A research foundation needs one wheeled guide robot for a public show cave. Human guides are scarce in the season and many visitors speak no local language. The robot leads a group along the first 150 m of a concrete walkway, stops at set places, tells the story of the cave, turns its head toward its listeners, and answers questions by voice and touch screen. It has no arms and carries nothing. It must look like a friendly figure of human height.

The air is close to saturated, water drips from the roof, and the floor is wet. Visitors crowd round, lean on the robot and walk behind it. One attendant must be able to change its battery without opening the body, and push it away when it is dead.

The foundation has a prototype workshop for metal, wood and plastics, and regular suppliers of castings, mouldings, laminates, machined parts, prints, sheet metal, formed plastics, springs and circuit boards.

| Need | Target or limit |
|---|---|
| Quantity | 1 a year |
| Width over everything | at most 600 mm |
| Height | 1,400 to 1,800 mm |
| Mass | at most 75 kg |
| Touring speed | at least 0.3 m/s |
| Wet ramp, up and down | 5 degrees |
| Hollows under the driven wheels | up to 8 mm |
| Stop from touring speed, wet ramp | within 200 mm |
| Drops to detect | 100 mm and more |
| Push at 1.2 m height | 50 N without overturning |
| Running time | 6 h at 120 W average |
| Touch screen | at least 10 inches, 900 to 1,350 mm up |
| Head turn | at least 55 degrees each way |
| Emergency stop; detection of people ahead | ISO 13850; PL d |
| Parts and outside work | at most €30,000 |

# The design

**What the wet walkway asks of the wheels**

I size the drive at the mass limit of 75 kg. A 5 degree ramp pulls with 75 × 9.81 × sin 5° = 64 N. Rolling drag at an assumed 2 per cent adds 15 N, so the tyres must push with 79 N. On wet concrete I assume a friction of 0.4, so the driven tyres need at least 200 N of load between them.

A tall body in a crowd also has to resist a push of 50 N at 1.2 m, or 60 N m. Weight therefore belongs near the floor.

**Standing upright on an uneven floor**

Two driven wheels on one axle, with casters fore and aft, let a round robot turn on the spot. Steered wheels need a steering mechanism as well, and a balancing robot falls when its power is cut.

Four casters and two wheels fixed to one plate would leave a tyre hanging over a hollow. Separate sprung arms cure that, but make the body sway. With the chosen springs each tyre would have a rate of 3 × (205/135)² = 6.9 N/mm. On a 380 mm track, about 8 N at 1.2 m would then sink one side by 3.7 mm.

So both drives share one stiff frame, which swings on two low pivots 135 mm ahead of the axle. Each pair of casters sits on a rocker that tilts 3 degrees each way. The rockers hold the body fore and aft, and the two tyres hold it sideways. In an 8 mm hollow under one tyre the body leans 1.2 degrees, within the rockers' range.

**Keeping the tyres loaded**

Two 3 mm wire springs of about 3 N/mm are compressed from 106 to 79.5 mm, which gives 79.5 N each. Through the lever they load the tyres with 2 × 79.5 × 205/135 = 241 N. The frame's own weight adds an estimated 110 N, for 351 N in all and 140 N of wet grip.

With both tyres in an 8 mm hollow the springs relax by 12 mm. The load falls to about 240 N and the grip to 96 N, still above 79 N. The 17 N to spare can push those 240 N up a flank of 4 degrees. With the spring nuts two turns higher only 5 N would be left, for little more than 1 degree. The frame can sink the wheels 9.5 mm and raise them 3.7 mm before rubber stops meet.

**Drive torque and wheel bearings**

Each wheel needs 79 × 0.1 / 2 = 4 N m. A 60 W motor of 0.191 N m with a 50:1 reducer at 80 per cent gives 7.6 N m. At 3,000 rpm the 200 mm wheel runs at 0.63 m/s, and the safety controller stops it above 0.35 m/s.

Two 6004 bearings carry the wheel, so the reducer's keyed shaft carries only torque. The rim is dished over them, which puts the tyre's middle only 9 mm beyond the middle of the outer bearing. That bearing sees about 176 × 27/18 = 264 N. A lip seal keeps out the water.

Spring-applied brakes close when power goes. A key-locked knob at the back pulls both release levers, so a dead robot can be pushed. It springs back when let go, so the brakes can't be left off.

**A low, heavy base inside a round skirt**

The base plate and caster bridges are 6 mm steel, because their weight helps there. The decks above are 6 mm aluminium. All are laser-cut, and where they need threads these are tapped in jigs. Turned posts space them, so the chassis needs no welding and no straightening.

The skirt is 2 mm steel, rolled in two halves. Its hem can meet the floor when someone leans on the robot, and a formed plastic skirt could crack there. A rubber safety edge round the hem brings the width to 510 mm.

**Seeing people and edges**

A safety scanner on a riser looks through slots 320 mm above the floor. Its field reaches 450 mm ahead and counts only while the robot travels forward, so that visitors can step up to the screen.

Two distance sensors look down at 45 degrees. Their spots lie 328 mm ahead of the trailing front casters and 47 mm outside the tyres. Another sensor looks straight down at each end. Astern the robot creeps at 0.08 m/s, guarded only by the rear floor sensor and the safety edge.

**Power for a day**

A 25.6 V, 40 Ah lithium iron phosphate pack holds 1,024 Wh, or 8.5 h at 120 W. It weighs 10 kg and lies just above the wheels. It slides out to the rear after two hatch screws and two screws of a clamping bar.

A contactor feeds the motors. One safe rail feeds its coil, the driver's enable, the brakes and the head's 12 V supply. A stop drops that rail, while the computer stays on.

**A column that carries, shells that only cover**

Two 40 × 40 aluminium profiles rise from the upper deck. Holes tapped across them set the height of the braces, the electronics panel and the camera's and screen's mounts. Load-bearing shells would save the profiles, but then the electronics would have nothing to stand on until the shells are fitted.

The cost limit settles the shells. An injection tool for a shell over 900 mm high could use up the whole €30,000. Glass-fibre laminate needs a mould and much hand finishing. I choose ABS, vacuum-formed over raised tools and routed, with 2.6 degrees of draft. Small covers with bosses and grilles are laser-sintered PA12, which needs no tool.

**Screen and head**

The 11.2 inch panel leans back 33 degrees in a pod on the chest. Its picture lies between 1,084 and 1,218 mm above the floor. Below the pod, which shelters it from drips, a second stop button is fixed through the front shell.

The head only pans. Weight puts no torque on an upright axis, so it needs no brake. Taking 2.5 kg at a radius of 80 mm, reaching 60 degrees/s in 0.2 s takes about 0.08 N m. The servo and 3:1 belt give 1.7 N m rated. A visitor pulling the head sideways with 50 N at 1.5 m bends the hollow 25 mm spindle to about 8 MPa at its upper bearing. Pins stop the head just beyond 65 degrees.

**Cables**

Of the two ducts on the electronics panel, one is for power leads and the other for data. The drives' leads hang in loops that flex with the frame. The eye cable passes through the spindle and twists there, so the head can't turn endlessly.

**Building and servicing it**

The drive frame is built on the bench and bolted to the base. Caster bridges, springs, battery deck, wheels, scanner and column follow. Then come the band, electronics, screen and neck, and after them the shells and head. The skirt and battery go on last.

Ten screws and two plugs free both skirt halves. Wheels, brakes and spring nuts are then in reach with the body still closed.

**Check against the brief**

- Quantity: met; no piece needs an injection mould.
- Width: met, 510 mm. Height: met, 1,596 mm.
- Mass: the budget is 60 kg, and a sum over the pieces comes nearer 67 kg. Both meet the limit; to be weighed.
- Speed: met, up to 0.35 m/s forward.
- Wet ramp: met by calculation, 140 N of grip against 79 N and 7.6 N m against 4 N m. The friction is to be tested.
- Hollows: met on the level, 9.5 mm of travel. On the wet ramp, with both tyres in an 8 mm hollow, 96 N of grip stand against 79 N, enough to climb out over a flank of 4 degrees; steeper ones are to be tested, and by this sum need more tyre load or grip. Each further turn of both spring nuts adds 16 N of load and 6 N of grip, but brings the forward lean 2 N nearer.
- Stopping: braking pulls on the pivots 43 mm up and eases the tyre load to 351/(1 + 0.4 × 43/135) = 311 N, so the grip is 124 N. With 7 N of caster drag, 67 kg slows downhill at 131/67 − 0.86 = 1.10 m/s², which takes 56 mm. An assumed delay of 0.15 s adds 53 mm. About 109 mm, but if the centre of mass lies above (657 × 0.143 − 311 × 0.149)/131 = 0.36 m, braking lifts the rear casters and eases the tyres further. Its height is to be worked out, and the stop tested.
- Drops: missed. An edge across the way or along its side is seen in time, 328 mm ahead of the casters. A hole less than about 500 mm wide can lie between the two spots; the front floor sensor sees it only 79 mm ahead of the casters, too late at full speed in the wet. Astern only the centre line is watched, so a drop at a rear corner can be missed. A caster wheel is only 24 mm wide, and single beams that close would take some twenty sensors; so a scanner that looks down must sweep the floor from one spot to the other, and floor sensors must watch the rear corners. Their places are to be worked out, and the scanner's sight of wet concrete is to be tested.
- Push: sideways it starts to lean at 351 × 0.19/1.2 = 56 N and, at 60 kg, overturns at 589 × 0.19/1.2 = 93 N. Forward, with the casters' contact 149 mm ahead and the centre of mass an estimated 6 mm ahead of the axle, it starts to lean at (589 × 0.143 − 351 × 0.149)/1.2 = 27 N; the hem meets the floor at about 10 degrees, before it can topple if the centre of mass lies below 0.143/tan 10° = 0.8 m. Met by statics; diagonal and running pushes are to be tested. An adult who means to can still throw it over. That stays open: the foundation must say what harder push to allow for, and the 90 mm of unused width could take a wider track.
- Running time: met, 8.5 h from a full new pack; the 6 h need 70 per cent of it.
- Screen: met, 11.2 inches, 1,084 to 1,218 mm up.
- Head turn: met, 65 degrees each way.
- Emergency stop and PL d: not yet met. Each of the two buttons has two contacts and the scanner is rated PL d; the whole chain is to be assessed, and so is the reach to both buttons. The one on the back can't be reached from the screen, so the other sits on the front, 890 mm up. The yellow ground that ISO 13850 wants behind them isn't in the model yet. The scanner looks over anyone lying ahead, so the one called for under drops must see them too. People astern have only the edge and the low speed. At 0.08 m/s a stop takes 12 + 3 = 15 mm, more than the edge's depth of 10 mm, so the edge must be deeper or the creep slower.
- Damp: seals at the bearings, mostly aluminium and stainless, plated or painted steel, and a fanless computer; to be tested in the cave. The three circuit boards are drawn bare and must be coated against condensation.
- Battery change: met, by four screws and a plug. Pushing when dead: the knob frees the brakes while it is held out; the force to turn the reducers backward is to be tested.
- Voice and guiding: microphone, loudspeakers and depth camera are fitted; speech and route-finding in the cave are to be tested.
- Cost: not costed; quotes must be summed against the €30,000 before release. Formed and sintered covers, laser-cut plates, stock profile and bought drives serve it.

**Before release**

The downward scanner and the rear corners' floor sensors called for under drops aren't yet in the model that follows. They hold up its release, and so do the yellow ground behind the stop buttons and the deeper edge or slower creep astern.

design.py (build123d, millimetres) builds the pieces and their assembly, and ends with product, the parts list, where each made piece names the folder of its shop programs. Its other words: bodies: what moves as one, the first standing still; joins: how the copies of a body hold; joints: a tree, each at 0 in the pose drawn; stops: copies that meet at the end of a range; couples: gears, screws, belts and cables; rolls: how it runs on the floor; springs: their two ends; cables: drawn only; order: each copy with the way it comes from, and how far; show: about six seconds of the product at work; along: threaded on before the wire is fixed; yearly: how many are made in a year; spec: the ratings, loads, sizes and flows of such a product; drives: what moves each axis; unit: two parts of one bought reducer or screw. Part 1 of 4:

FILE: design.py
"""Persephone, a cave tour guide robot: two sprung driven wheels, four casters on two rockers, a panning head. It faces -y; its left is +x."""
import math
from functools import cache
from itertools import pairwise

from build123d import *


# ================================================================ sizes
CLEAR = {3: 3.4, 4: 4.5, 5: 5.5, 6: 6.6, 8: 9, 10: 11}  # clearance holes by thread
PITCH = {3: 0.5, 4: 0.7, 5: 0.8, 6: 1, 8: 1.25, 10: 1.5}
INSERT_L = 6  # heat-set inserts; their holes are 1 over the thread
BOND = 0.15  # glue line
PLATE, SHEET, THIN = 6, 3, 2  # plate and sheet stock

# Chassis: three round plates on posts, and a bridge over each pair of casters
BASE_Z, DECK_Z, POST_L, POST_D = 22, 218, 112, 16
BRIDGE_Z, UPPER_Z = BASE_Z + PLATE + POST_L, DECK_Z + PLATE + POST_L
BASE_TOP, DECK_TOP, UPPER_TOP = BASE_Z + PLATE, DECK_Z + PLATE, UPPER_Z + PLATE
DECK_R, UPPER_R, BRIDGE_TOP = 242, 200, BRIDGE_Z + PLATE
CORNER_X, CORNER_Y, BASE_Y, BRIDGE_Y, BRIDGE_X = 148, 164, 185, 118, 180
UPPER_POSTS = [(side * 146, end * 75) for end in (-1, 1) for side in (1, -1)]  # none behind the battery, which slides out that way
FRONT_WAY_Y, REAR_WAY_Y, WAY_L, WAY_W = -112, 157, 110, 26  # cable ways: through both decks, and for the battery's lead

# Drive units, along their axle from the bracket's outer face
WHEEL_D, WHEEL_W, TRACK, RIM_D, TYRE_BORE, RIM_WALL, DISC_T = 200, 45, 380, 170, 166, 6, 6
AXLE_Z, BRACKET_X, BRACKET_T = WHEEL_D / 2, 157, 12
WHEEL_OUT = (TRACK + WHEEL_W) / 2 - BRACKET_X
HUB_FACE, HUB_D, HUB_T, HUB_PCD, HUB_PILOT = WHEEL_OUT - DISC_T, 60, 8, 46, 30
FLANGE_D, FLANGE_T, FLANGE_PCD, BARREL_D, BARREL_L = 84, 8, 70, 54, 40
SEAT_D, LIP_D, SPACER_L, GROOVE_D, GROOVE_W, CLIP_T = 42, 37, 6, 44.5, 1.85, 1.75  # seat of 6004 and 6905, groove of DIN 472-42
AXLE_D, AXLE_END, BEARING_W, SEAL_D, SEAL_W, SHAFT_GROOVE_W = 20, -6, 12, 28, 7, 1.3
SEAL_LEAD_D, SEAL_LEAD_L = 25.3, 2.9  # lead-in of DIN 3760 for a 28 shaft
BEARING_SPAN = 2 * BEARING_W + SPACER_L
PILOT_D, SPIGOT_L, SHAFT_D, KEY_W, KEY_L, KEY_TOP, PLUG_D = 50, 4, 12, 4, 20, 7.8, 16.5  # face of a size 60 reducer, key DIN 6885
GEAR_FACE, GEAR_END, MOTOR_END, BRAKE_END, ENCODER_END, RATIO = -BRACKET_T, -62, -116, -138, -152, 50
LEVER_Z, LEVER_L, LEVER_T, LEVER_SWING, RELEASE_PULL = -130, 56, 6, 8, 8  # a brake's hand release, and the knob that pulls both

# Each pair of casters stands on a rocker, as far out as it can swivel inside the skirt
# The rockers hold the body upright fore and aft; from side to side it stands on the tyres, which so share their load on an uneven floor
CASTER_X, CASTER_Y, CASTER_D, CASTER_W, CASTER_H, TRAIL, CASTER_PITCH, WELL_D = 66, 169, 75, 24, 100, 20, 44, 130
ROCKER, ROCK, ROCKER_PAD_X, ROCKER_PIN_L, CHEEK, CHEEK_PITCH = (200, 65, 25), 3, 86, 85, (40, 12, BRIDGE_Z - CASTER_H), 24
ROCKER_Z = CASTER_H + ROCKER[2] / 2
PIN_SEAT_L, PIN_SEAT_POINT, KNOCK_OUT_D = 9, 3, 5  # the pin's blind seat in a cheek, its drill point, and the hole for a drift

# Both drive units ride in one frame that swings on two pivots ahead of the wheels: they sink 10 and rise 4
# The pivots lie low, so that braking takes little load off the tyres; the buffers meet early, so that a tyre props the body when it is leant on
PIVOT_Y, PIVOT_Z, PIVOT_D, PIVOT_L, PIVOT_PLAY, DROOP, BUMP = -135, 43, 10, 20, 0.2, 4, 1.6
BUSH_D, BUSH_PRESS, BUSH_BORE, BUSH_L, BUSH_FLANGE_D, BUSH_FLANGE_T = 12, 0.05, 10.1, 17, 18, 1  # as sold: the bore closes as the bush is pressed in
BLOCK_T, BLOCK_L, BLOCK_H, BLOCK_PITCH = 18, 44, 29, 28
BLOCK_X, CHEEK_Y = BRACKET_X + PIVOT_PLAY + BUSH_FLANGE_T + BLOCK_T / 2, ROCKER[1] / 2 + BUSH_FLANGE_T + PIVOT_PLAY + CHEEK[1] / 2
BEAM, BEAM_Y, BEAM_Z, DOWEL_D, DOWEL_L, DOWEL_PITCH = (2 * (BRACKET_X - BRACKET_T), 25, 50), 70, 78, 8, 24, 34
# With the frame's weight, the springs press the tyres down with 351 N, just over half of the weight; a turn of the nuts on both studs adds 16 N
SPRING_X, SPRING_D, SPRING_WIRE, SPRING_COILS, SPRING_FREE, SPRING_L = 110, 34, 3, 8, 106, 79.5
SPRING_Z, SPRING_SEAT_T, SPRING_SEAT_L = BEAM_Z + BEAM[2] / 2, 4, 12
SPRING_SEAT_Z = SPRING_Z + SPRING_L + SPRING_SEAT_T
STUD_D, STUD_L, STUD_THREAD, NUT_FLATS, NUT_T = 12, 92, 86, 18, 6  # thin nuts ISO 4035 M12
BUFFER_H, BUFFER_STUD = 17, 12

# Sensors for a drop
# A floor sensor looks straight down at each end, from the bridge; beside it sits the socket for that end's safety edge
SENSOR_Y, SENSOR_D, SENSOR_L, SENSOR_TOP, EDGE_SOCKET, EDGE_SOCKET_L = 228, 12, 50, 160, (-120, 194), 40
# Two lookouts on the upper deck look out through the band's side slots: they see the floor 330 ahead of the casters and 45 outside the tyres
LOOKOUT_X, LOOKOUT_Y, LOOKOUT_YAW, LOOKOUT_DIP, LOOKOUT_RISE = 134, -91, 18, 45, 45
LOOKOUT_D, LOOKOUT_L, LOOKOUT_NOSE, LOOKOUT_FLATS, LOOKOUT_NUT, LOOKOUT_WAY_D = 18, 70, 22, 24, 4, 20
LOOKOUT_FOOT, LOOKOUT_EYE_D, LOOKOUT_HOLES = (37, 20), 32, [(-15, 0), (-29, 0)]

# Battery, scanner and what else the base carries
BATTERY, BATTERY_Y, STRAP_W, STRAP_FOOT, STRAP_PLAY, TRAY_LIP = (260, 215, 98), 22, 30, 22, 1, 25
PAD_T, PAD_SQUEEZED = 5, 3.5
STRAP_X, BATTERY_BACK, LIP_Y = BATTERY[0] / 2 + 17, BATTERY_Y + BATTERY[1] / 2, BATTERY_Y - BATTERY[1] / 2 - PAD_SQUEEZED
BAR_Y, BAR_Z, BAR_H = BATTERY_BACK, 254, 30  # the bar behind the battery
STOP_BLOCK_X, STOP_BLOCK_W, STOP_BLOCK_L = 143, 16, 76
HATCH_W, HATCH_Z, HATCH_GAP, HATCH_SCREW_Z = 312, 331, 0.5, 290
SCANNER_Y, RISER_H, RISER_W, SCANNER_W, SCANNER_H, SCANNER_PITCH = -170, 30, 70, 60, 86, 40
RISER_X = RISER_W / 2 + 15
DRIVER, DRIVER_HOLES = (150, 96, 32), [(x, y) for x in (-68, 68) for y in (-36, 36)]
CONTACTOR_Y, CONTACTOR_PITCH = -20, 58

# Column
PILLAR_X, PILLAR_Y, PILLAR_W, TOP_PLATE_Z, GUSSET, GUSSET_T, GUSSET_HOLE = 90, -33, 40, 1226, 40, 6, 25
PILLAR_FRONT, PILLAR_BACK, PILLAR_SIDE = PILLAR_Y - PILLAR_W / 2, PILLAR_Y + PILLAR_W / 2, PILLAR_X + PILLAR_W / 2
PILLAR_L = TOP_PLATE_Z - UPPER_TOP
SLOT_W, SLOT_LIP, SLOT_ROOM, SLOT_DEPTH = 8.2, 4.3, 20, 12.2  # slot 8
BRACE_Z, BRACE_W, LUG_X, LUG_HOLE, TAB_Y, CUSHION_T = {"low": 470, "waist": 921, "top": 1200}, 26, 150, 5, -30, 5
PANEL_Z0, PANEL_Z1, PANEL_SCREWS_Z = 500, 1152, (520, 820, 1120)
PANEL_BACK = PILLAR_BACK + SHEET
COMPUTER, COMPUTER_Z, COMPUTER_VESA = (130, 150, 48), 977, 75
BOX, ROUTER_Z, AMPLIFIER_Z, BOX_PITCH = (96, 54, 28), 545, 620, 70
SAFETY, SAFETY_Z = (120, 56, 34), 582
DUCT_W, DUCT_H, DUCT_Z0, DUCT_Z1 = 36, 25, 540, 800
SWITCH_Z, SWITCH_H, SWITCH_W, SWITCH_Y, SWITCH_FOOT, SWITCH_DEPTH = 775, 166, 120, 80, 24, 40
SWITCHES = {"stop": (0, 45, 22), "main": (-26, -8, 22), "reset": (26, -8, 22), "charge": (-26, -50, 24), "release": (26, -50, 22)}  # place on the panel, hole
SWITCH_PITCH = SWITCH_H + 34
CAMERA, CAMERA_Y, CAMERA_Z, CAMERA_PITCH, CAMERA_FOOT_Z = (165, 30, 40), -134, 754, 80, 780
CAMERA_TILT = 25  # it sees the floor from half a metre ahead of the skirt
SOCKET_L = 6

# Boards: size, and each plug's place
BOARD_T, BOARD_RISE = 1.6, 8
POWER_BOARD, POWER_Y = (170, 84), 82
POWER_HOLES = [(x, y) for x in (-79, 79) for y in (-36, 36)] + [(-42, 18), (58, -2)]
POWER_PLUGS = {"battery": (-60, 31), "main": (-53, -3), "charge": (-41, -33), "drives": (-30, 31), "computer": (-4, 31), "screen": (16, 31), "scanner": (36, 31),
               "amplifier": (50, 31), "router": (64, 31), "safety": (-22, -33), "coil": (-5, -33), "brakes": (10, -33), "12 V": (58, -33)}
CONTROL_BOARD, CONTROL_Z = (84, 64), 1102
CONTROL_HOLES = [(x, y) for x in (-37, 37) for y in (-27, 27)]
CONTROL_PLUGS = {"12 V": (18, -24), "servo": (20, 25), "eyes": (4, 25), "USB": (-19, -24)}
EYE_BOARD, EYE_HOLES = (104, 40), [(0, -14), (0, 14)]

# Skirt and band
SKIRT_R, SKIRT_Z, SKIRT_T = 245, 20, THIN  # the hem meets the floor long before the robot could topple forward or back
SKIRT_IN, SKIRT_ARC, AHEAD = SKIRT_R - SKIRT_T, 179.8, 270  # two halves that meet at the sides
SKIRT_BLOCK_R, SKIRT_BLOCK_ARC, SKIRT_BLOCK_T, SEAM_ANGLE, HANGER_R, HANGER_ANGLE = 221, 17, 12, 3, 230, 6
SKIRT_SCREW_Z, SEAM_SCREW_Z = DECK_Z - SKIRT_BLOCK_T / 2, 62
EDGE_T, EDGE_H, EDGE_LEAD, EDGE_LEAD_D = 10, 30, (328, 36), 16  # the black strip round the hem; angle, height and size of the hole for its plug
RING_T, BAND_R, BAND_EDGE, BAND_HOLE_R, BAND_SCREW_R = 10, 241, 10, 172, 186
RING_Z = DECK_TOP + THIN
SCAN_Z, SCAN_H, SCAN_SLOTS = 320, 20, ((0, 220), (52, 122), (-52, 122))  # degrees from straight ahead, length

# Body shells
WALL, DRAFT, SHOULDER_FALL = 4, 2.6, 1.5  # the shoulders fall off to the rear, for draft
BAND_Z, BAND_TOP = RING_Z + RING_T, UPPER_TOP + WALL
FOOT_Z, TOP_Z = BAND_TOP + RING_T, 1284
SEAM_T, PAST_RIM, YOKE_W = 8, 10, 16
SEAM_Y = PILLAR_FRONT - SHEET
FRONT_RIM, BACK_RIM = SEAM_Y - SEAM_T, SEAM_Y + SEAM_T
SCREEN_Y, SCREEN_Z, SCREEN_TILT = -150, 1156, 33


def on_screen(z):
    """The front shell's depth where it is the flat face of the screen pod."""
    return FRONT_RIM + PAST_RIM - SCREEN_Y - (z - SCREEN_Z) * math.tan(math.radians(SCREEN_TILT))


# height, half width, then half width of the flat and depth for the front, and the same for the back
BODY_ROWS = [(320, 218, 10, 169, 30, 278), (380, 213, 16, 165, 36, 262), (470, 204, 48, 159, 44, 228), (580, 193, 78, 152, 46, 186),
             (720, 184, 74, 145, 48, 158), (830, 181, 70, 132, 48, 148), (915, 181, 85, 114, 48, 146), (970, 183, 108, 108, 52, 147),
             (1002, 184, 132, 122, 54, 149), (1024, 186, 148, 150, 55, 152), (1042, 187, 153, on_screen(1042), 56, 154),
             (1062, 187, 153, on_screen(1062), 58, 157), (1100, 188, 154, on_screen(1100), 60, 162), (1160, 190, 154, on_screen(1160), 64, 169),
             (1212, 191, 153, on_screen(1212), 68, 172), (1246, 184, 152, on_screen(1246), 70, 169), (1268, 166, 140, on_screen(1268), 68, 158),
             (1282, 138, 118, 14, 62, 136), (TOP_Z, 114, 98, 5, 52, 114)]
# A half body: its rows, the plane that it grows from, which way, and how its top falls off
FRONT = (tuple(row[:4] for row in BODY_ROWS), FRONT_RIM + PAST_RIM, -1, 0)
BACK = (tuple(row[:2] + row[4:] for row in BODY_ROWS), BACK_RIM - PAST_RIM, 1, SHOULDER_FALL)
PICTURE, PICTURE_V, BEZEL, HOUSING, HOUSING_T = (236, 160), -5, (262, 186), (314, 238), 4
HOUSING_LIP = [(0, HOUSING_T), (10, HOUSING_T), (18.5, -0.5), (22, -8), (19, -8), (15.5, -2.5), (10, 0), (0, 0)]  # curls round the pod's lower edge
HOUSING_EDGE, HOUSING_SCREWS = 3, [(x, v) for x in (-145, 145) for v in (-72, 66)]
MONITOR, MONITOR_VESA, CRADLE_H, GASKET_T, GASKET_SQUEEZED = (262, 186, 36), 100, 130, 2, 1.4
CRADLE_SCREWS_Z = (1085, 1130)
BELLY, BELLY_HOLE = (139, 643, 668, 797, 835), (126, 655, 677, 789, 822)  # half width; heights of lower crown, corners, upper crown
BELLY_MOUTH, BELLY_FLOOR, BELLY_MOUTH_Y, BELLY_FLOOR_Y = (116, 668, 684, 796, 824), (102, 728, 732, 776, 780), -206, -146
WINDOW, TRIM_T, NAME_PLATE, NAME_Z = (190, 36), 2.5, (154, 38), 576
SHIELD_T, SHIELD_TILT, SHIELD_Y, SHIELD_Z = 2.5, 7, -44, 1280  # the white back panel, and the plane of its front edge
SHIELD_EDGE = [(190, -200), (181, -250), (166, -298), (136, -335), (82, -360), (0, -371)]
NOTCH_R, SPEAKER_Y, SPEAKER_Z, SPEAKER_D, POD_W, POD_HOLE, POD_PITCH = 35, 15, 912, 50, 72, 58, 52
BEZEL_HOLE, BEZEL_GASKET_T, BEZEL_GASKET_SQUEEZED = (108, 154), 3, 2  # round the switch panel
MIC_Y, MIC_Z, MIC_BALL, MIC_HOLE = -118, 1076, (216, -86, 1197), 19
FRONT_STOP_Z, STOP_SEAT_D, STOP_FACING = 890, 32, 0.3  # the shell is faced so deep on both sides, so that the button and its nut lie flat

# Neck: its bearings
NECK_Z = TOP_PLATE_Z + PLATE
NECK_L, NECK_SEAT, NECK_BEARING_W, NECK_SPIGOT = 68, 22, 9, 44
NECK_SPAN = 2 * NECK_BEARING_W + SPACER_L
SPINDLE_D, SPINDLE_BORE, SPINDLE_Z0, SPINDLE_Z1, SHOULDER_D, SHOULDER_L = 25, 14, 1194, 1408, 30, 8
SHOULDER_Z, SPINDLE_END_D = NECK_Z + NECK_SEAT + NECK_SPAN, 24.8  # the bearings slip over the thinner end
BELT_PITCH, BELT_W, BELT_T, BELT_Z, SERVO_TEETH, NECK_TEETH, SERVO_Y = 5, 10, 1, 1205, 16, 48, 65  # T5 x 300
SERVO, SERVO_OFFSET, SERVO_EARS = (40, 20, 38), 10, [(x, y) for x in (-24, 24) for y in (-5, 5)]
SERVO_Z, SERVO_CLAMP_X, TENSION = NECK_Z + SHEET, 40, 2.5  # the servo's plate slides so far each way to tension the belt
PAN, STOP_R, STOP_ANGLE, PULLEY_SCREW_Z, SOCKET_SCREWS_Z = 65, 30, 82, 1199, (1360, 1397)
NECK_D, COLLAR_Z, COLLAR_TOP, COLLAR_SCREW_Z, FELT_T = 84, 1287, 1303, 1295, 2
COLLAR_T, WING_X, WING_Y, WING_PILOT = 2, 102, -41, 2.3
NECK_SEAL_T, NECK_SEAL_SQUEEZE = 8, 1.5

# Head: height, half width, half width of the flat, depth of the face, depth of the skull
HEAD_WALL, MOUTH_Y, VISOR_T = 3, -46, 2
HEAD_ROWS = [(1318, 15, 6, 26, 13), (1321, 27, 6, 38, 20), (1336, 38, 6, 53, 29), (1356, 47, 8, 61, 43), (1380, 58, 8, 64, 60), (1415, 70, 8, 65, 78),
             (1460, 79, 8, 67, 97), (1500, 81, 8, 67, 108), (1540, 73, 8, 63, 94), (1574, 57, 8, 57, 66), (1592, 38, 6, 42, 42), (1596, 20, 6, 24, 22)]
FACE = (tuple(row[:4] for row in HEAD_ROWS), MOUTH_Y + 3, -1, 0)
SKULL = (tuple(row[:3] + row[4:] for row in HEAD_ROWS), MOUTH_Y - 3, 1, 0)
LIP_Z, BROW_Z, RIM_Y, CLIP_Y, CLIP_Z = 1368, 1573, -60, -84, (1438, 1492)
EAR_X, EAR_Y, EAR_Z = 79, -34, 1471
FACE_Y, EYE_X, EYE_Z, EYE_D, EYE_BOARD_Y = -68, 31, 1508, 32, -54
FACE_SCREWS = [(s * x, z) for x, z in ((29, 1556), (26, 1381)) for s in (1, -1)]

X, Y, Z = Vector(1, 0, 0), Vector(0, 1, 0), Vector(0, 0, 1)
SCREEN = Plane((0, SCREEN_Y, SCREEN_Z), X, (0, -math.cos(math.radians(SCREEN_TILT)), math.sin(math.radians(SCREEN_TILT))))
SHIELD = Plane((0, SHIELD_Y, SHIELD_Z), -X, (0, math.cos(math.radians(SHIELD_TILT)), math.sin(math.radians(SHIELD_TILT))))
SIGHT = -Y.rotate(Axis.X, CAMERA_TILT)
CAMERA_BACK = Plane(Vector(0, CAMERA_Y, CAMERA_Z) - SIGHT * CAMERA[2], X, SIGHT)
SIDES, CUT, KEEP = (1, -1), Mode.SUBTRACT, Mode.INTERSECT


# ================================================================ features
def polar(r, angle):
    return r * math.cos(math.radians(angle)), r * math.sin(math.radians(angle))


def bolt_circle(pcd, count=4, start=45):
    return [polar(pcd / 2, start + 360 * k / count) for k in range(count)]


def square(pitch, x=0, y=0):
    return [(x + i * pitch / 2, y + j * pitch / 2) for i in SIDES for j in SIDES]


def pair(x, y=0):
    return [(x, y), (-x, y)]


def facing(point, way):
    """A place whose z axis points that way."""
    return Plane(point, z_dir=way).location


def radial(r, angle, z):
    """A place on a drum, looking outward."""
    return facing((*polar(r, angle), z), (*polar(1, angle), 0))


def meridian(angle):
    """The upright plane through the axis from which a sector is revolved."""
    return Plane((0, 0, 0), (*polar(1, angle), 0), (*polar(1, angle - 90), 0))


def rod(d, z0, z1, places=((0, 0),), mode=Mode.ADD, on=Location()):
    with Locations(*(on * Pos(x, y, (z0 + z1) / 2) for x, y in places)):
        Cylinder(d / 2, abs(z1 - z0), mode=mode)


def bore(d, z0, z1, places=((0, 0),), on=Location()):
    rod(d, z0, z1, places, CUT, on)


def blind(d, depth, on):
    """A tapped hole that runs along the place's z."""
    bore(d, 0, depth, on=on)
    bore(d - PITCH[d], 0, depth + 2 * PITCH[d], on=on)


def block(xs, ys, zs, mode=Mode.ADD, on=Location()):
    with Locations(on * Pos(*(sum(ends) / 2 for ends in (xs, ys, zs)))):
        Box(*(abs(a - b) for a, b in (xs, ys, zs)), mode=mode)


def across(width):
    return -width / 2, width / 2


def outline(points, plane=Plane.XY):
    with BuildSketch(plane) as sketch:
        with BuildLine():
            Polyline(*points, close=True)
        make_face()
    return sketch.sketch


def turned(profile):
    """The half section (radius, z) of a round piece."""
    return outline(profile, Plane.XZ)


def rounded(size, radius, plane=Plane.XY, at=(0, 0)):
    with BuildSketch(plane) as sketch:
        with Locations(at):
            RectangleRounded(*size[:2], radius)
    return sketch.sketch


def make_ring(outer, inner, length):
    with BuildPart() as part:
        rod(outer, 0, length)
        bore(inner, 0, length)
    return part.part


def hat(inside, height, foot, t=THIN):
    """The section of a strip bent to a hat, its feet on z = 0; the inside radius is one thickness."""
    x = inside / 2
    half = [(x + t + foot, 0), (x, 0), (x, height - t), (x + t, height), (x + t, t), (x + t + foot, t)]
    with BuildSketch(Plane.XZ) as sketch:
        with BuildLine():
            Polyline(*half[:3], *((-u, v) for u, v in half[2::-1] + half[:2:-1]), *half[3:], close=True)
        make_face()
        for corners, radius in (((half[1], half[3]), 2 * t), ((half[2], half[4]), t)):
            fillet([v for v in sketch.vertices() if any(math.dist((abs(v.X), v.Y), c) < 1e-6 for c in corners)], radius)
    return sketch.sketch


def ell(foot, height, plane):
    """The section of a strip bent to an L, its heel at the plane's origin."""
    with BuildSketch(plane) as sketch:
        Polygon((0, 0), (foot, 0), (foot, THIN), (THIN, THIN), (THIN, height), (0, height), align=None)
        for corner, radius in ((0, 2 * THIN), (THIN, THIN)):
            fillet(sketch.vertices().sort_by_distance((corner, corner, 0))[0], radius)
    return sketch.sketch


def channel(inside, height, t, plane):
    """The section of a strip bent to a U, its back on the plane's x axis."""
    with BuildSketch(plane) as sketch:
        with Locations((0, height)):
            RectangleRounded(inside + 2 * t, 2 * height, 2 * t)
            RectangleRounded(inside, 2 * (height - t), t, mode=CUT)
        Rectangle(2 * inside, 2 * height, mode=KEEP)
    return sketch.sketch


# ================================================================ the skin
@cache
def eased(rows):
    """Rows on the smooth curve that the given ones steer: each corner is cut twice."""
    for _ in range(2):
        cuts = [tuple(u + (v - u) * t for u, v in zip(a, b)) for a, b in pairwise(rows) for t in (0.25, 0.75)]
        rows = [rows[0], *cuts[1:-1], rows[-1]]
    return rows


def row_at(half, z):
    a, b = next((a, b) for a, b in pairwise(eased(half[0])) if a[0] <= z <= b[0])
    return [u + (v - u) * (z - a[0]) / (b[0] - a[0]) for u, v in zip(a, b)]


def skin_point(half, row, angle):
    """A rib is a quarter ellipse with draft, from the seam (0 degrees) round to the flat (90)."""
    (rows, y0, way, fall), (z, width, flat, depth), (c, s) = half, row, polar(1, angle)
    lean, sink = depth * math.tan(math.radians(DRAFT)), depth * math.tan(math.radians(fall)) * (z - rows[0][0]) / (rows[-1][0] - rows[0][0])
    return Vector(flat + (width - flat - lean) * c + lean * (1 - s), y0 + way * depth * s, z - sink * s)


def skin_plane(half, z, y=None, side=1):
    """The plane that touches the skin at a height: on its side at y, or in the middle of its flat."""
    row = row_at(half, z)
    angle = 90 if y is None else math.degrees(math.asin(abs(y - half[1]) / row[3]))
    point = skin_point(half, row, angle)
    along = -X if y is None else skin_point(half, row, angle + 1) - skin_point(half, row, angle - 1)
    out = along.cross(skin_point(half, row_at(half, z + 8), angle) - skin_point(half, row_at(half, z - 8), angle)).normalized() * half[2]
    out = Vector(side * out.X * (y is not None), out.Y, out.Z)
    return Plane((side * point.X * (y is not None), point.Y, point.Z), Z.cross(out), out)


@cache
def half_body(half, inset=0):
    """The solid under one half of the skin, or under a skin that lies inset further in."""
    net = [[skin_point(half, row, 7.5 * k) for k in range(13)] for row in eased(half[0])]
    wires = []
    for i, rib in enumerate(net):
        below, above = net[max(i - 1, 0)], net[min(i + 1, len(net) - 1)]
        outs = [(rib[k + 1] - rib[max(k - 1, 0)] if k < 12 else -X).cross(above[k] - below[k]).normalized() * half[2] for k in range(13)]
        if i in (0, len(net) - 1):  # the end ribs stay flat
            outs = [Z * math.copysign(1, outs[6].Z) if abs(outs[6].Z) > 0.7 else Vector(out.X, out.Y, 0) for out in outs]
        left = [point - out * inset for point, out in zip(rib, outs)]
        right = [Vector(-point.X, point.Y, point.Z) for point in left[::-1]]
        curves = [Edge.make_spline(points, parameters=list(range(13))) for points in (left, right)]
        wires.append(Wire([curves[0], Edge.make_line(left[-1], right[0]), curves[1], Edge.make_line(right[-1], left[0])]))
    return Solid.make_loft(wires)


def arch(grow):
    """The body's outline at the seam, grown or shrunk."""
    line = [Vector(row[1], row[0]) for row in [row_at(FRONT, FOOT_Z), *(r for r in eased(FRONT[0]) if r[0] > FOOT_Z + 20)]]
    ways = [Y, *((b - a).normalized() for a, b in zip(line, line[2:])), -X]
    left = [point + Vector(way.Y, -way.X) * grow for point, way in zip(line, ways)]
    right = [Vector(-point.X, point.Y) for point in left]
    with BuildSketch(Plane.XZ) as sketch:
        with BuildLine():
            Spline(*left)
            Spline(*right)
            Line(left[0], right[0])
            Line(left[-1], right[-1])
        make_face()
    return sketch.sketch


def footprint(grow):
    """The body's outline at its foot, grown or shrunk."""
    with BuildSketch() as sketch:
        with BuildLine():
            ends = []
            for half, angles in ((FRONT, range(90, 0, -10)), (BACK, range(10, 91, 10))):
                z, width, flat, depth = row_at(half, FOOT_Z)
                ends += [skin_point(half, (z, width + grow, flat, depth + grow), angle) for angle in angles]
            for side in SIDES:
                Spline(*((side * p.X, p.Y) for p in ends))
            for p in (ends[0], ends[-1]):
                Line((p.X, p.Y), (-p.X, p.Y))
        make_face()
    return sketch.sketch


def barrel(size, y=0, grow=0, radius=5):
    """The belly's outline: upright sides, a crowned top and bottom."""
    x, low, corner0, corner1, high = (v + grow * s for v, s in zip(size, (1, -1, -1, 1, 1)))
    with BuildSketch(Plane.XZ.offset(-y)) as sketch:
        with BuildLine():
            ThreePointArc((-x, corner0), (0, low), (x, corner0))
            Line((x, corner0), (x, corner1))
            ThreePointArc((x, corner1), (0, high), (-x, corner1))
            Line((-x, corner1), (-x, corner0))
        make_face()
        fillet(sketch.vertices(), radius + grow)
    return sketch.sketch


# ================================================================ covers
SKIRT_HOLES = [(AHEAD, SKIRT_SCREW_Z)] + [(AHEAD + side * (90 - SEAM_ANGLE), z) for side in SIDES for z in (SKIRT_SCREW_Z, SEAM_SCREW_Z)]  # angle, height
BAND_HOLES = bolt_circle(2 * BAND_SCREW_R, 6, 0)
LOOKOUTS = [Pos(side * LOOKOUT_X, LOOKOUT_Y, UPPER_TOP) * Rot(0, 0, AHEAD + side * LOOKOUT_YAW) for side in SIDES]  # each bracket's heel; x points to its spot
LOOKOUT_SEAT = Rot(0, 90 + LOOKOUT_DIP, 0) * Pos(-LOOKOUT_RISE, 0, 0)  # on the bracket's face, z along the beam
LOOKOUT_REACH = LOOKOUT_RISE / math.sin(math.radians(LOOKOUT_DIP)) - WALL / 2 / math.tan(math.radians(LOOKOUT_DIP))
LOOKOUT_WAYS = [tuple((place * Pos(LOOKOUT_REACH, 0)).position)[:2] for place in LOOKOUTS]  # where the beams pass the band's top
SHELL_SCREWS = [skin_plane(BACK, BRACE_Z[level], TAB_Y, side) for level in ("low", "waist") for side in SIDES]
POD_PLANES = [skin_plane(BACK, SPEAKER_Z, SPEAKER_Y, side) for side in SIDES]
MIC_PLANE = skin_plane(FRONT, MIC_Z, MIC_Y)
FRONT_STOP = skin_plane(FRONT, FRONT_STOP_Z).location * Pos(0, 0, -STOP_FACING)
LUGS = [(side * LUG_X, z) for z in BRACE_Z.values() for side in SIDES]


def on_back(plane, x, v):
    """The place on the back's skin under a point of a plane that touches it."""
    point = plane.from_local_coords((x, v, 0))
    return facing(*min(half_body(BACK).find_intersection_points(Axis(point, plane.z_dir)), key=lambda hit: (hit[0] - point).length))


POD_SCREWS = [on_back(plane, x, v) for plane in POD_PLANES for x, v in square(POD_PITCH)]


def drum(radius, top_radius, z0, z1, edge):
    """The half section of a drum with a rounded shoulder."""
    with BuildSketch(Plane.XZ) as sketch:
        Polygon((0, z0), (radius, z0), (top_radius, z1), (0, z1), align=None)
        fillet(sketch.vertices().group_by(Axis.Y)[-1].sort_by(Axis.X)[-1], edge)
    return sketch.sketch


def band_section(inset, z0=BAND_Z):
    radii = [BAND_R - inset - (z - BAND_Z) * math.tan(math.radians(DRAFT)) for z in (z0, BAND_TOP - inset)]
    return drum(*radii, z0, BAND_TOP - inset, BAND_EDGE - inset)


def scan_slot(angle, length):
    with BuildSketch(Plane((0, 0, SCAN_Z), (*polar(1, angle), 0), (*polar(1, angle - 90), 0))) as sketch:
        SlotOverall(length, SCAN_H)
    return sketch.sketch


def hatch_hole(inset=0):
    return rounded((HATCH_W - 2 * inset, 2 * (HATCH_Z - RING_Z - inset)), 8 - inset, Plane.XZ, (0, RING_Z))


def make_skirt():
    """The front half; the rear one is the same, turned round. With both off, each wheel, and each arm with its gearmotor, comes out sideways."""
    with BuildPart() as part:
        wall = [(SKIRT_IN, SKIRT_Z), (SKIRT_R, SKIRT_Z), (SKIRT_R, RING_Z), (SKIRT_IN, RING_Z)]
        revolve(outline(wall, meridian(AHEAD - SKIRT_ARC / 2)), revolution_arc=SKIRT_ARC)
        for angle, z in SKIRT_HOLES:
            bore(CLEAR[5], -2 * SKIRT_T, 0, on=radial(SKIRT_R, angle, z))
        bore(EDGE_LEAD_D, -2 * SKIRT_T, 0, on=radial(SKIRT_R, *EDGE_LEAD))
    return part.part


SKIRT_THREAD, SKIRT_TAPS, HANGER_HOLES = 12, (-SEAM_ANGLE, 0, SEAM_ANGLE), [polar(HANGER_R, side * HANGER_ANGLE) for side in SIDES]


def make_skirt_block():
    """One pattern takes the screw in the middle of a half, or the two at a seam; four hang under the deck, two tie the seams near the hem."""
    low, high = across(SKIRT_BLOCK_T)
    with BuildPart() as part:
        section = [(SKIRT_BLOCK_R, low), (SKIRT_IN, low), (SKIRT_IN, high), (SKIRT_BLOCK_R, high)]
        revolve(outline(section, meridian(-SKIRT_BLOCK_ARC / 2)), revolution_arc=SKIRT_BLOCK_ARC)
        bore(6, low, high, HANGER_HOLES)
        for angle in SKIRT_TAPS:
            blind(5, SKIRT_THREAD, radial(SKIRT_IN, angle, 0) * Rot(180, 0, 0))
    return part.part


def black_ring():
    return make_ring(2 * SKIRT_R, 2 * BAND_R - 20, RING_T)


def make_bumper_ring():
    with BuildPart() as part:
        add(black_ring())
        block(across(HATCH_W), (0, SKIRT_R), (0, RING_T), CUT)
    return part.part


def make_hatch_trim():  # the ring's part under the hatch
    with BuildPart() as part:
        add(black_ring())
        block(across(HATCH_W - 2 * HATCH_GAP), (0, SKIRT_R), (0, RING_T), KEEP)
    return part.part


def make_scanner_band():
    with BuildPart() as part:
        revolve(band_section(0))
        revolve(band_section(WALL), mode=CUT)
        bore(2 * BAND_HOLE_R, UPPER_TOP, BAND_TOP)
        bore(CLEAR[4], UPPER_TOP, BAND_TOP, BAND_HOLES)
        bore(LOOKOUT_WAY_D, UPPER_TOP, BAND_TOP, LOOKOUT_WAYS)
        for slot in SCAN_SLOTS:
            extrude(scan_slot(*slot), BAND_R, mode=CUT)
        extrude(hatch_hole(), BAND_R, dir=Y, mode=CUT)
    return part.part


def make_battery_hatch():  # flush with the band
    """Two tubes take its screws in to the stop blocks."""
    screws, rear = pair(STOP_BLOCK_X, HATCH_SCREW_Z), Plane((0, BAR_Y, 0), -X, Y).location
    with BuildPart() as room:
        revolve(band_section(WALL))
        rod(15, 0, BAND_R, screws, CUT, rear)
    with BuildPart() as part:
        revolve(band_section(0))
        extrude(hatch_hole(HATCH_GAP), BAND_R, dir=Y, mode=KEEP)
        block(across(HATCH_W), (0, BAR_Y), (RING_Z, HATCH_Z), CUT)
        add(room.part, mode=CUT)
        bore(CLEAR[5], 0, WALL, screws, rear)
        bore(10, WALL, BAND_R, screws, rear)
    return part.part


def make_foot_trim():
    with BuildPart() as part:
        extrude(footprint(3), RING_T, dir=Z)
        extrude(footprint(-9), RING_T, dir=Z, mode=CUT)
    return part.part


def screen_hole():
    """The opening for the monitor, as seen from straight ahead."""
    c, s = polar(1, SCREEN_TILT)
    return rounded((MONITOR[0] + 6, MONITOR[1] * c + 12), 4, Plane.XZ, (0, SCREEN_Z + PICTURE_V * c - WALL * s))


def make_front_shell():
    with BuildPart() as part:
        add(half_body(FRONT))
        block(across(600), (FRONT_RIM - 300, FRONT_RIM - BOND), (FOOT_Z, TOP_Z + 10), KEEP)
        add(half_body(FRONT, WALL), mode=CUT)
        extrude(screen_hole(), 300, dir=-Y, mode=CUT)
        extrude(barrel(BELLY_HOLE), 300, dir=-Y, mode=CUT)
        bore(CLEAR[3], -10, 5, HOUSING_SCREWS, SCREEN.location)
        bore(MIC_HOLE, -10, 5, on=MIC_PLANE.location)  # passes the microphone's USB plug
        bore(SWITCHES["stop"][2] + 0.3, -10, 5, on=FRONT_STOP)
        bore(STOP_SEAT_D, 0, 5, on=FRONT_STOP)
        bore(STOP_SEAT_D, -10, 2 * STOP_FACING - WALL, on=FRONT_STOP)
    return part.part


def make_yoke():
    """The dark hoop behind the front shell; its lugs take the hidden screws."""
    with BuildPart() as part:
        extrude(arch(0), SEAM_T, dir=-Y)
        extrude(arch(-YOKE_W), SEAM_T, dir=-Y, mode=CUT)
        for x, z in LUGS:
            reach = row_at(FRONT, z)[1] - YOKE_W / 2 - LUG_X + 12
            extrude(rounded((reach, BRACE_W), 4, Plane.XZ, (x + math.copysign(reach / 2 - 12, x), z)), SEAM_T, dir=-Y)
        bore(5, 0, SEAM_T, LUGS, Plane.XZ.location)
    return part.part


def make_seam_trim():
    with BuildPart() as part:
        extrude(arch(2.5), SEAM_T, dir=-Y)
        extrude(arch(-5.5), SEAM_T, dir=-Y, mode=CUT)
    return part.part


def switch_hole(grow=0):
    return rounded([v + 2 * grow for v in BEZEL_HOLE], 12 + grow, Plane.XZ, (0, SWITCH_Z))


def make_back_shell():
    with BuildPart() as part:
        add(half_body(BACK))
        block(across(600), (BACK_RIM, BACK_RIM + 300), (FOOT_Z, TOP_Z + 10), KEEP)
        add(half_body(BACK, WALL), mode=CUT)
        bore(2 * NOTCH_R, TOP_Z - 20, TOP_Z + 5)  # the notch lets it slide past the neck
        block(across(2 * NOTCH_R), (BACK_RIM - 5, 0), (TOP_Z - 20, TOP_Z + 5), CUT)
        extrude(switch_hole(), 300, dir=Y, mode=CUT)
        for plane in POD_PLANES:
            bore(POD_HOLE, -20, 5, on=plane.location)
        for place in POD_SCREWS:
            bore(CLEAR[3], -10, 5, on=place)
        for plane in SHELL_SCREWS:
            bore(CLEAR[4], -10, 5, on=plane.location)
        bore(WING_PILOT, TOP_Z - 10, TOP_Z + 5, pair(WING_X, WING_Y))
    return part.part


def shield_outline():
    with BuildSketch() as sketch:
        with BuildLine():
            Spline(*SHIELD_EDGE, *((-x, v) for x, v in SHIELD_EDGE[-2::-1]))
            x, v = SHIELD_EDGE[0]
            Polyline((-x, v), (-x - 14, 30), (x + 14, 30), (x, v))
        make_face()
    return sketch.sketch


def shield_body(inset):
    """The back's skin about the back panel's own origin."""
    return SHIELD.location.inverse() * half_body(BACK, inset)


def make_back_panel():
    with BuildPart() as part:
        add(shield_body(-BOND - SHIELD_T))
        extrude(shield_outline(), 250, dir=Z, mode=KEEP)
        add(shield_body(-BOND), mode=CUT)
        neck = SHIELD.location.inverse()
        bore(2 * NOTCH_R, TOP_Z - 20, TOP_Z + 10, on=neck)
        block(across(2 * NOTCH_R), (BACK_RIM - 5, 0), (TOP_Z - 20, TOP_Z + 10), CUT, neck)
        bore(CLEAR[3], TOP_Z - 10, TOP_Z + 10, pair(WING_X, WING_Y), neck)
    return part.part


def make_switch_bezel():
    with BuildPart() as part:
        extrude(switch_hole(8), 300, dir=Y)
        add(half_body(BACK, -BOND), mode=CUT)
        extrude(switch_hole(-0.5), 300, dir=Y)
        block(across(200), (SWITCH_Y + BEZEL_GASKET_SQUEEZED, 300), (0, TOP_Z), KEEP)
        add(half_body(BACK, -TRIM_T), mode=KEEP)
        extrude(switch_hole(-3), 300, dir=Y, mode=CUT)
    return part.part


def make_switch_gasket():
    with BuildPart() as part:
        extrude(rounded([v + 6 for v in BEZEL_HOLE], 15), BEZEL_GASKET_T)
        extrude(rounded([v - 10 for v in BEZEL_HOLE], 7), BEZEL_GASKET_T, mode=CUT)
    return part.part


def make_left_speaker_pod():
    """A raised grille in a flange that follows the shell, on a cup; about the plane that touches the shell."""
    crown, local = 5, POD_PLANES[0].location.inverse()
    with BuildPart() as part:
        extrude(rounded((POD_W, POD_W), 14), 10, both=True)
        add(local * half_body(BACK, -TRIM_T), mode=KEEP)
        revolve(turned([(0, crown), (SPEAKER_D / 2, crown), (POD_HOLE / 2, crown - 2), (POD_HOLE / 2 + 2, -3), (0, -3)]))
        add(local * half_body(BACK), mode=CUT)
        rod(POD_HOLE - 1, -12, 1)
        bore(SPEAKER_D + 0.4, -12, -2)
        bore(SPEAKER_D - 5, -2, crown - 2)
        bore(3, 0, crown, [(0, 0), *bolt_circle(13, 6), *bolt_circle(25, 12), *bolt_circle(37, 18)])
        for place in POD_SCREWS[:4]:
            bore(CLEAR[3], -2, crown, on=local * place)
    return part.part


def make_right_speaker_pod():
    return mirror(make_left_speaker_pod(), Plane.YZ)


def make_belly_insert():
    with BuildPart() as part:
        extrude(barrel(BELLY), 300, dir=-Y)
        add(half_body(FRONT, -BOND), mode=CUT)
        loft([barrel(BELLY_MOUTH, BELLY_MOUTH_Y - 2, 4), barrel(BELLY_FLOOR, BELLY_FLOOR_Y + 2, 4)])
        add(half_body(FRONT, -TRIM_T), mode=KEEP)
        loft([barrel(BELLY_MOUTH, BELLY_MOUTH_Y - 4), barrel(BELLY_FLOOR, BELLY_FLOOR_Y)], mode=CUT)
        extrude(rounded(WINDOW, 6, Plane.XZ, (0, CAMERA_Z)), 300, dir=-Y, mode=CUT)
    return part.part


def make_belly_window():
    with BuildPart() as part:
        extrude(rounded([v + 14 for v in WINDOW], 8), THIN)
    return part.part


def make_name_plate():
    with BuildPart() as part:
        with BuildSketch():
            SlotOverall(*NAME_PLATE)
        extrude(amount=THIN)
    return part.part


def make_screen_housing():
    low = -HOUSING[1] / 2
    with BuildPart() as part:
        extrude(rounded(HOUSING, 6), HOUSING_T)
        fillet(part.edges().group_by(Axis.Z)[-1], HOUSING_EDGE)
        block(across(HOUSING[0] - 12), (low, low + HOUSING_EDGE), (0, HOUSING_T))
        extrude(outline([(low - v, w) for v, w in HOUSING_LIP], Plane.YZ), HOUSING[0] / 2 - 6, both=True)
        loft([rounded((PICTURE[0] + 8, PICTURE[1] + 8), 2, Plane.XY.offset(-0.5), (0, PICTURE_V)), rounded(BEZEL, 3, Plane.XY.offset(HOUSING_T + 0.5), (0, PICTURE_V))], mode=CUT)
        bore(CLEAR[3], 0, HOUSING_T, HOUSING_SCREWS)
        bore(6.5, HOUSING_T - 1, HOUSING_T, HOUSING_SCREWS)
    return part.part


def make_screen_gasket():
    with BuildPart() as part:
        extrude(rounded(MONITOR, 3), GASKET_T)
        extrude(rounded((PICTURE[0] + 12, PICTURE[1] + 12), 2), GASKET_T, mode=CUT)
    return part.part


def make_fixing_pad():  # bonded inside the pod
    with BuildPart() as part:
        extrude(rounded((10, 30), 2), -(INSERT_L + 2))
        bore(4, -(INSERT_L + 2), 0)
    return part.part


# ================================================================ head
def make_collar():
    """The ring under the neck, with the flat yoke that covers the shell's notch."""
    with BuildPart() as part:
        with BuildSketch(Plane.XY.offset(COLLAR_Z)):
            Polygon((-112, BACK_RIM + 1), (112, BACK_RIM + 1), (112, BACK_RIM + 9), (46, -4), (-46, -4), (-112, BACK_RIM + 9), align=None)
            Circle(NECK_D / 2 + 3)
        extrude(amount=COLLAR_T)
        rod(NECK_D, COLLAR_Z, COLLAR_TOP)
        fillet(part.edges().filter_by(GeomType.CIRCLE).filter_by_position(Axis.Z, COLLAR_Z + 1, COLLAR_Z + COLLAR_T).sort_by(SortBy.RADIUS)[0], 2.5)
        rod(6.5, COLLAR_Z - 0.7, COLLAR_Z, pair(WING_X, WING_Y))  # bears on the back panel
        bore(CLEAR[3], TOP_Z, COLLAR_TOP, pair(WING_X, WING_Y))
        bore(BARREL_D + 0.4, COLLAR_Z, NECK_Z + NECK_L)
        bore(LIP_D, COLLAR_Z, COLLAR_TOP)
        for way in (Y, -Y):
            bore(CLEAR[4], 0, NECK_D, on=facing((0, 0, COLLAR_SCREW_Z), way))
            bore(8.5, NECK_D / 2 - 1, NECK_D, on=facing((0, 0, COLLAR_SCREW_Z), way))
    return part.part


def make_neck_seal():  # fills the shell's notch round the neck
    r, length = NOTCH_R + NECK_SEAL_SQUEEZE, NECK_SEAL_SQUEEZE - BACK_RIM
    with BuildPart() as part:
        with BuildSketch():
            Circle(r)
            Rectangle(2 * r, length, align=(Align.CENTER, Align.MAX))
            Circle(BARREL_D / 2 - NECK_SEAL_SQUEEZE, mode=CUT)
        extrude(amount=NECK_SEAL_T)
    return part.part


def make_felt_ring():
    return make_ring(NECK_D - 5, NECK_D - 24, FELT_T)


def make_skull():
    """Back of the head and neck in one; a socket on ribs sits on the spindle."""
    rim, socket_d, socket_z = COLLAR_TOP + FELT_T, SPINDLE_D + 10, 1350
    with BuildPart() as room:
        add(half_body(SKULL, HEAD_WALL))
        rod(NECK_D - 2 * HEAD_WALL, rim + HEAD_WALL, 1460)
        rod(socket_d, socket_z, SPINDLE_Z1 + 3, mode=CUT)  # socket, ribs and bars
        block(across(200), across(3), (socket_z, SPINDLE_Z1), CUT)
        block(across(3), (0, 100), (socket_z, SPINDLE_Z1), CUT)
        for z in SOCKET_SCREWS_Z:
            rod(11, 0, socket_d / 2 + 2, mode=CUT, on=facing((0, 0, z), -Y))
        for _, z in FACE_SCREWS[::2]:
            block(across(200), (MOUTH_Y - 1, MOUTH_Y + 7), (z - 5, z + 5), CUT)
        for side in SIDES:
            block((side * (EAR_X - 10), side * 100), (EAR_Y - 6, EAR_Y + 6), (EAR_Z - 6, EAR_Z + 6), CUT)
    with BuildPart() as part:
        add(half_body(SKULL))
        rod(NECK_D, rim, 1465)
        add(room.part, mode=CUT)
        block(across(200), (MOUTH_Y, 100), (rim, 1700), KEEP)
        rod(9, -MOUTH_Y, -FACE_Y - 2.5, FACE_SCREWS, on=Plane.XZ.location)
        bore(4, -FACE_Y - 2.5 - INSERT_L - 3, -FACE_Y, FACE_SCREWS, Plane.XZ.location)
        bore(NECK_D - 24, rim, rim + HEAD_WALL)
        bore(SPINDLE_D + 0.2, socket_z, SPINDLE_Z1)
        bore(SPINDLE_BORE + 2, socket_z, SPINDLE_Z1 + 3)
        for z in SOCKET_SCREWS_Z:
            bore(CLEAR[4], 0, socket_d / 2 + 2, on=facing((0, 0, z), -Y))
        for side in SIDES:
            block((side * (EAR_X - 1.5), side * 100), (MOUTH_Y, EAR_Y + 8.5), (EAR_Z - 8.5, EAR_Z + 8.5), CUT)
            rod(9, EAR_X - 6, EAR_X - 1.5, on=facing((0, EAR_Y, EAR_Z), X * side))
            bore(4, EAR_X - 10, EAR_X, on=facing((0, EAR_Y, EAR_Z), X * side))
    return part.part

def make_face_frame():
    """Brow, chin and the two side clips that hold the visor; its ears screw to the skull."""
    opening = [(-130, LIP_Z), (RIM_Y - 11, LIP_Z), (RIM_Y - 11, LIP_Z + 10), (RIM_Y, LIP_Z + 10), (RIM_Y, CLIP_Z[0]), (CLIP_Y, CLIP_Z[0]), (CLIP_Y, CLIP_Z[1]),
               (RIM_Y, CLIP_Z[1]), (RIM_Y, BROW_Z - 10), (RIM_Y - 14, BROW_Z - 10), (RIM_Y - 14, BROW_Z), (-130, BROW_Z)]
    with BuildPart() as beads:
        block(across(200), (-130, RIM_Y + 4), (LIP_Z - 11, LIP_Z + 10))
        block(across(200), (-130, RIM_Y + 4), (BROW_Z - 10, BROW_Z + 5))
        add(half_body(FACE, -2.5), mode=KEEP)
    with BuildPart() as part:
        add(half_body(FACE))
        block(across(200), (-130, MOUTH_Y), (1300, 1700), KEEP)
        add(beads.part)
        for side in SIDES:
            block((side * (EAR_X - 1.5), side * (EAR_X + 1.5)), (MOUTH_Y - 8, EAR_Y + 8), (EAR_Z - 8, EAR_Z + 8))
        add(half_body(FACE, HEAD_WALL), mode=CUT)
        extrude(outline(opening, Plane.YZ), 100, both=True, mode=CUT)
        bore(CLEAR[3], -100, 100, on=facing((0, EAR_Y, EAR_Z), X))
    return part.part


VISOR_INSET, VISOR_RIM, VISOR_Z = HEAD_WALL + BOND, RIM_Y + 7, (LIP_Z - 6, BROW_Z + 5)


def make_visor():
    with BuildPart() as part:
        add(half_body(FACE, VISOR_INSET))
        block(across(200), (-130, VISOR_RIM), VISOR_Z, KEEP)
        add(half_body(FACE, VISOR_INSET + VISOR_T), mode=CUT)
    return part.part


def make_face_plate():
    """The black face behind the visor; a cup behind each eye keeps its light in."""
    eyes, front = pair(EYE_X, EYE_Z), Plane.XZ.location
    with BuildPart() as room:
        add(half_body(FACE, VISOR_INSET + VISOR_T + 3))
        block(across(200), (FACE_Y + 2.5, 0), (LIP_Z - 1, BROW_Z - 1), KEEP)
    with BuildPart() as part:
        add(half_body(FACE, VISOR_INSET + VISOR_T + 1))
        block(across(200), (FACE_Y, EYE_BOARD_Y), (LIP_Z - 3, BROW_Z + 1), KEEP)
        add(room.part, mode=CUT)
        rod(EYE_D + 4, -EYE_BOARD_Y, -FACE_Y, eyes, on=front)
        rod(9, -EYE_BOARD_Y, -FACE_Y, [(x, EYE_Z + v) for x, v in EYE_HOLES], on=front)
        bore(EYE_D - 4, -EYE_BOARD_Y, -FACE_Y, eyes, front)
        bore(EYE_D + 0.4, -FACE_Y - THIN, -FACE_Y, eyes, front)
        bore(4, -EYE_BOARD_Y, -EYE_BOARD_Y + INSERT_L + 3, [(x, EYE_Z + v) for x, v in EYE_HOLES], front)
        bore(CLEAR[3], -FACE_Y - 3, -FACE_Y, FACE_SCREWS, front)
    return part.part


def make_eye_lens():
    with BuildPart() as part:
        rod(EYE_D, 0, THIN)
    return part.part


# ================================================================ chassis
CORNERS = [(side * CORNER_X, end * CORNER_Y) for end in (-1, 1) for side in SIDES]  # front pair, rear pair
BLOCK_HOLES, SPRINGS = [(x, PIVOT_Y + v) for x, _ in pair(BLOCK_X) for v in across(BLOCK_PITCH)], pair(SPRING_X, BEAM_Y)
CHEEK_HOLES = [(x, CASTER_Y + end * CHEEK_Y) for end in SIDES for x in across(CHEEK_PITCH)]
HANGERS = [polar(HANGER_R, angle + side * HANGER_ANGLE) for angle in range(0, 360, 90) for side in SIDES]
LOOKOUT_STANDS = [tuple((place * Pos(x, y)).position)[:2] for place in LOOKOUTS for x, y in LOOKOUT_HOLES]
STOP_BLOCKS = pair(STOP_BLOCK_X, BAR_Y - STOP_BLOCK_W / 2)
RELEASE_WAYS, RELEASE_WAY_D = pair(108, -112), 20
PILLARS = pair(PILLAR_X, PILLAR_Y)
GUSSET_HOLES = [(x, y + end * (PILLAR_W / 2 + GUSSET_HOLE)) for x, y in PILLARS for end in SIDES]
STRAP_HOLES, SUNK_D, SUNK = pair(STRAP_X, 0), 14, 0.25  # countersink for ISO 10642 M6, and how far the head lies under the face
SERVO_HOLES, SERVO_CLAMPS = [(x - SERVO_OFFSET, y) for x, y in SERVO_EARS], [(x - SERVO_OFFSET, y) for x, y in pair(SERVO_CLAMP_X)]
RISER_HOLES = [(x, SCANNER_Y + y) for x in (RISER_X, -RISER_X) for y in (15, -15)]
POWER_STANDS = [(x, POWER_Y + y) for x, y in POWER_HOLES]
CASTER_HOLES = square(CASTER_PITCH, CASTER_X) + square(CASTER_PITCH, -CASTER_X)
# The holes of each plate that are tapped, by thread
TAPPED = {"Battery deck": {4: RISER_HOLES + DRIVER_HOLES, 5: STRAP_HOLES},
          "Upper deck": {3: POWER_STANDS, 4: BAND_HOLES + pair(CONTACTOR_PITCH / 2, CONTACTOR_Y) + LOOKOUT_STANDS, 6: GUSSET_HOLES},
          "Base plate": {6: BLOCK_HOLES},
          "Servo plate": {3: SERVO_HOLES},
          "Top plate": {4: [(x, y + SERVO_Y) for x, y in SERVO_CLAMPS], 5: bolt_circle(FLANGE_PCD)}}
STOP_PINS = [polar(STOP_R, side * STOP_ANGLE - 90) for side in SIDES]


def tap(name):
    for thread, places in TAPPED[name].items():
        bore(thread, 0, PLATE, places)


def sink(places, z, way):
    """Holes for flush screws, in the face of a plate that looks that way."""
    with Locations(*(facing((x, y, z), way) for x, y in places)):
        CounterSinkHole(CLEAR[6] / 2, SUNK_D / 2, PLATE, 90)


def cable_way(y=0, inset=0):
    return rounded((WAY_L - 2 * inset, WAY_W - 2 * inset), WAY_W / 2 - 1 - inset, at=(0, y))


def make_base_plate():
    """Shields the motors from below; the casters swivel in its wells, and the wheels' openings run out to the sides."""
    with BuildPart() as part:
        with BuildSketch() as sketch:
            Circle(DECK_R)
            Rectangle(2 * DECK_R + 2, 2 * BASE_Y, mode=KEEP)
            with Locations(*pair(DECK_R)):
                Rectangle(2 * (DECK_R - BRACKET_X - 5), WHEEL_D - 20, mode=CUT)
            with Locations((0, CASTER_Y), (0, -CASTER_Y)):
                SlotCenterToCenter(2 * CASTER_X, WELL_D, mode=CUT)
            fillet(sketch.vertices().filter_by(lambda v: abs(v.X) > CASTER_X + 1), 5)
        extrude(amount=PLATE)
        sink(CORNERS, 0, -Z)
        tap("Base plate")
    return part.part


def make_caster_bridge():
    """The rear one; the front one is the same, turned round."""
    with BuildPart() as part:
        with BuildSketch() as sketch:
            Circle(DECK_R)
            with Locations((0, BRIDGE_Y)):
                Rectangle(2 * BRIDGE_X, DECK_R, align=(Align.CENTER, Align.MIN), mode=KEEP)
            fillet(sketch.vertices(), 8)
        extrude(amount=PLATE)
        bore(CLEAR[6], 0, PLATE, CORNERS[2:] + CHEEK_HOLES)
        bore(SENSOR_D + 0.4, 0, PLATE, [(0, SENSOR_Y), EDGE_SOCKET])
    return part.part


BLOCK_THREAD, CASTER_THREAD = 14, 16


def make_rocker():
    """About its pin; a bush is pressed into each side."""
    with BuildPart() as part:
        block(*map(across, ROCKER))
        bore(BUSH_D, *across(ROCKER[1]), on=facing((0, 0, 0), Y))
        for x, y in CASTER_HOLES:
            blind(6, CASTER_THREAD, Pos(x, y, -ROCKER[2] / 2))
    return part.part


def make_rocker_cheek():
    """Hangs under the bridge. Both cheeks are pressed on to the pin before they are screwed up, so that it lines them up; their blind seats keep it captive."""
    mouth = facing((0, -CHEEK[1] / 2, ROCKER_Z - BRIDGE_Z), Y)
    with BuildPart() as part:
        block(across(CHEEK[0]), across(CHEEK[1]), (-CHEEK[2], 0))
        bore(KNOCK_OUT_D, 0, CHEEK[1], on=mouth)
        bore(PIVOT_D, 0, PIN_SEAT_L, on=mouth)
        with Locations(mouth * Pos(0, 0, PIN_SEAT_L + PIN_SEAT_POINT / 2)):
            Cone(PIVOT_D / 2, 0, PIN_SEAT_POINT, mode=CUT)
        for x in across(CHEEK_PITCH):
            blind(6, BLOCK_THREAD, facing((x, 0, 0), -Z))
    return part.part


def make_battery_deck():
    with BuildPart() as part:
        rod(2 * DECK_R, 0, PLATE)
        bore(CLEAR[6], 0, PLATE, CORNERS + UPPER_POSTS + STOP_BLOCKS)
        sink(HANGERS + SPRINGS, PLATE, Z)  # under the tray, and where the battery slides out
        extrude(cable_way(FRONT_WAY_Y), PLATE, mode=CUT)
        bore(50, 0, PLATE, RELEASE_WAYS + pair(105, 160))
        tap("Battery deck")
    return part.part


def make_upper_deck():
    with BuildPart() as part:
        rod(2 * UPPER_R, 0, PLATE)
        extrude(rounded((SCANNER_W + 20, 100), 10, at=(0, SCANNER_Y - 20)), PLATE, mode=CUT)
        for y in (FRONT_WAY_Y, REAR_WAY_Y):
            extrude(cable_way(y), PLATE, mode=CUT)
        bore(RELEASE_WAY_D, 0, PLATE, RELEASE_WAYS)
        bore(CLEAR[6], 0, PLATE, UPPER_POSTS)
        bore(CLEAR[8], 0, PLATE, PILLARS)
        tap("Upper deck")
    return part.part


def make_edge_guard():
    """A rubber liner for the cable ways."""
    with BuildPart() as part:
        extrude(cable_way(), PLATE)
        extrude(cable_way(inset=3), PLATE, mode=CUT)
    return part.part


THREAD_L = 18
SPACER_H = DECK_Z - BRIDGE_TOP
# Half sections of the turned pieces: only the outside, from z = 0 up
POST = [(POST_D / 2 - 0.5, 0), (POST_D / 2, 0.5), (POST_D / 2, POST_L - 0.5), (POST_D / 2 - 0.5, POST_L)]
SPACER = [(POST_D / 2 - 0.5, 0), (POST_D / 2, 0.5), (POST_D / 2, SPACER_H - 0.5), (POST_D / 2 - 0.5, SPACER_H)]
SPRING_SEAT_D, SPRING_SPIGOT_R, SPRING_SEAT_BORE = SPRING_D + 2, SPRING_D / 2 - SPRING_WIRE - 0.5, STUD_D + 0.5
SPRING_SEAT = [(SPRING_SEAT_D / 2, 0), (SPRING_SEAT_D / 2, SPRING_SEAT_T), (SPRING_SPIGOT_R, SPRING_SEAT_T), (SPRING_SPIGOT_R, SPRING_SEAT_L - 1),
               (SPRING_SPIGOT_R - 1, SPRING_SEAT_L)]
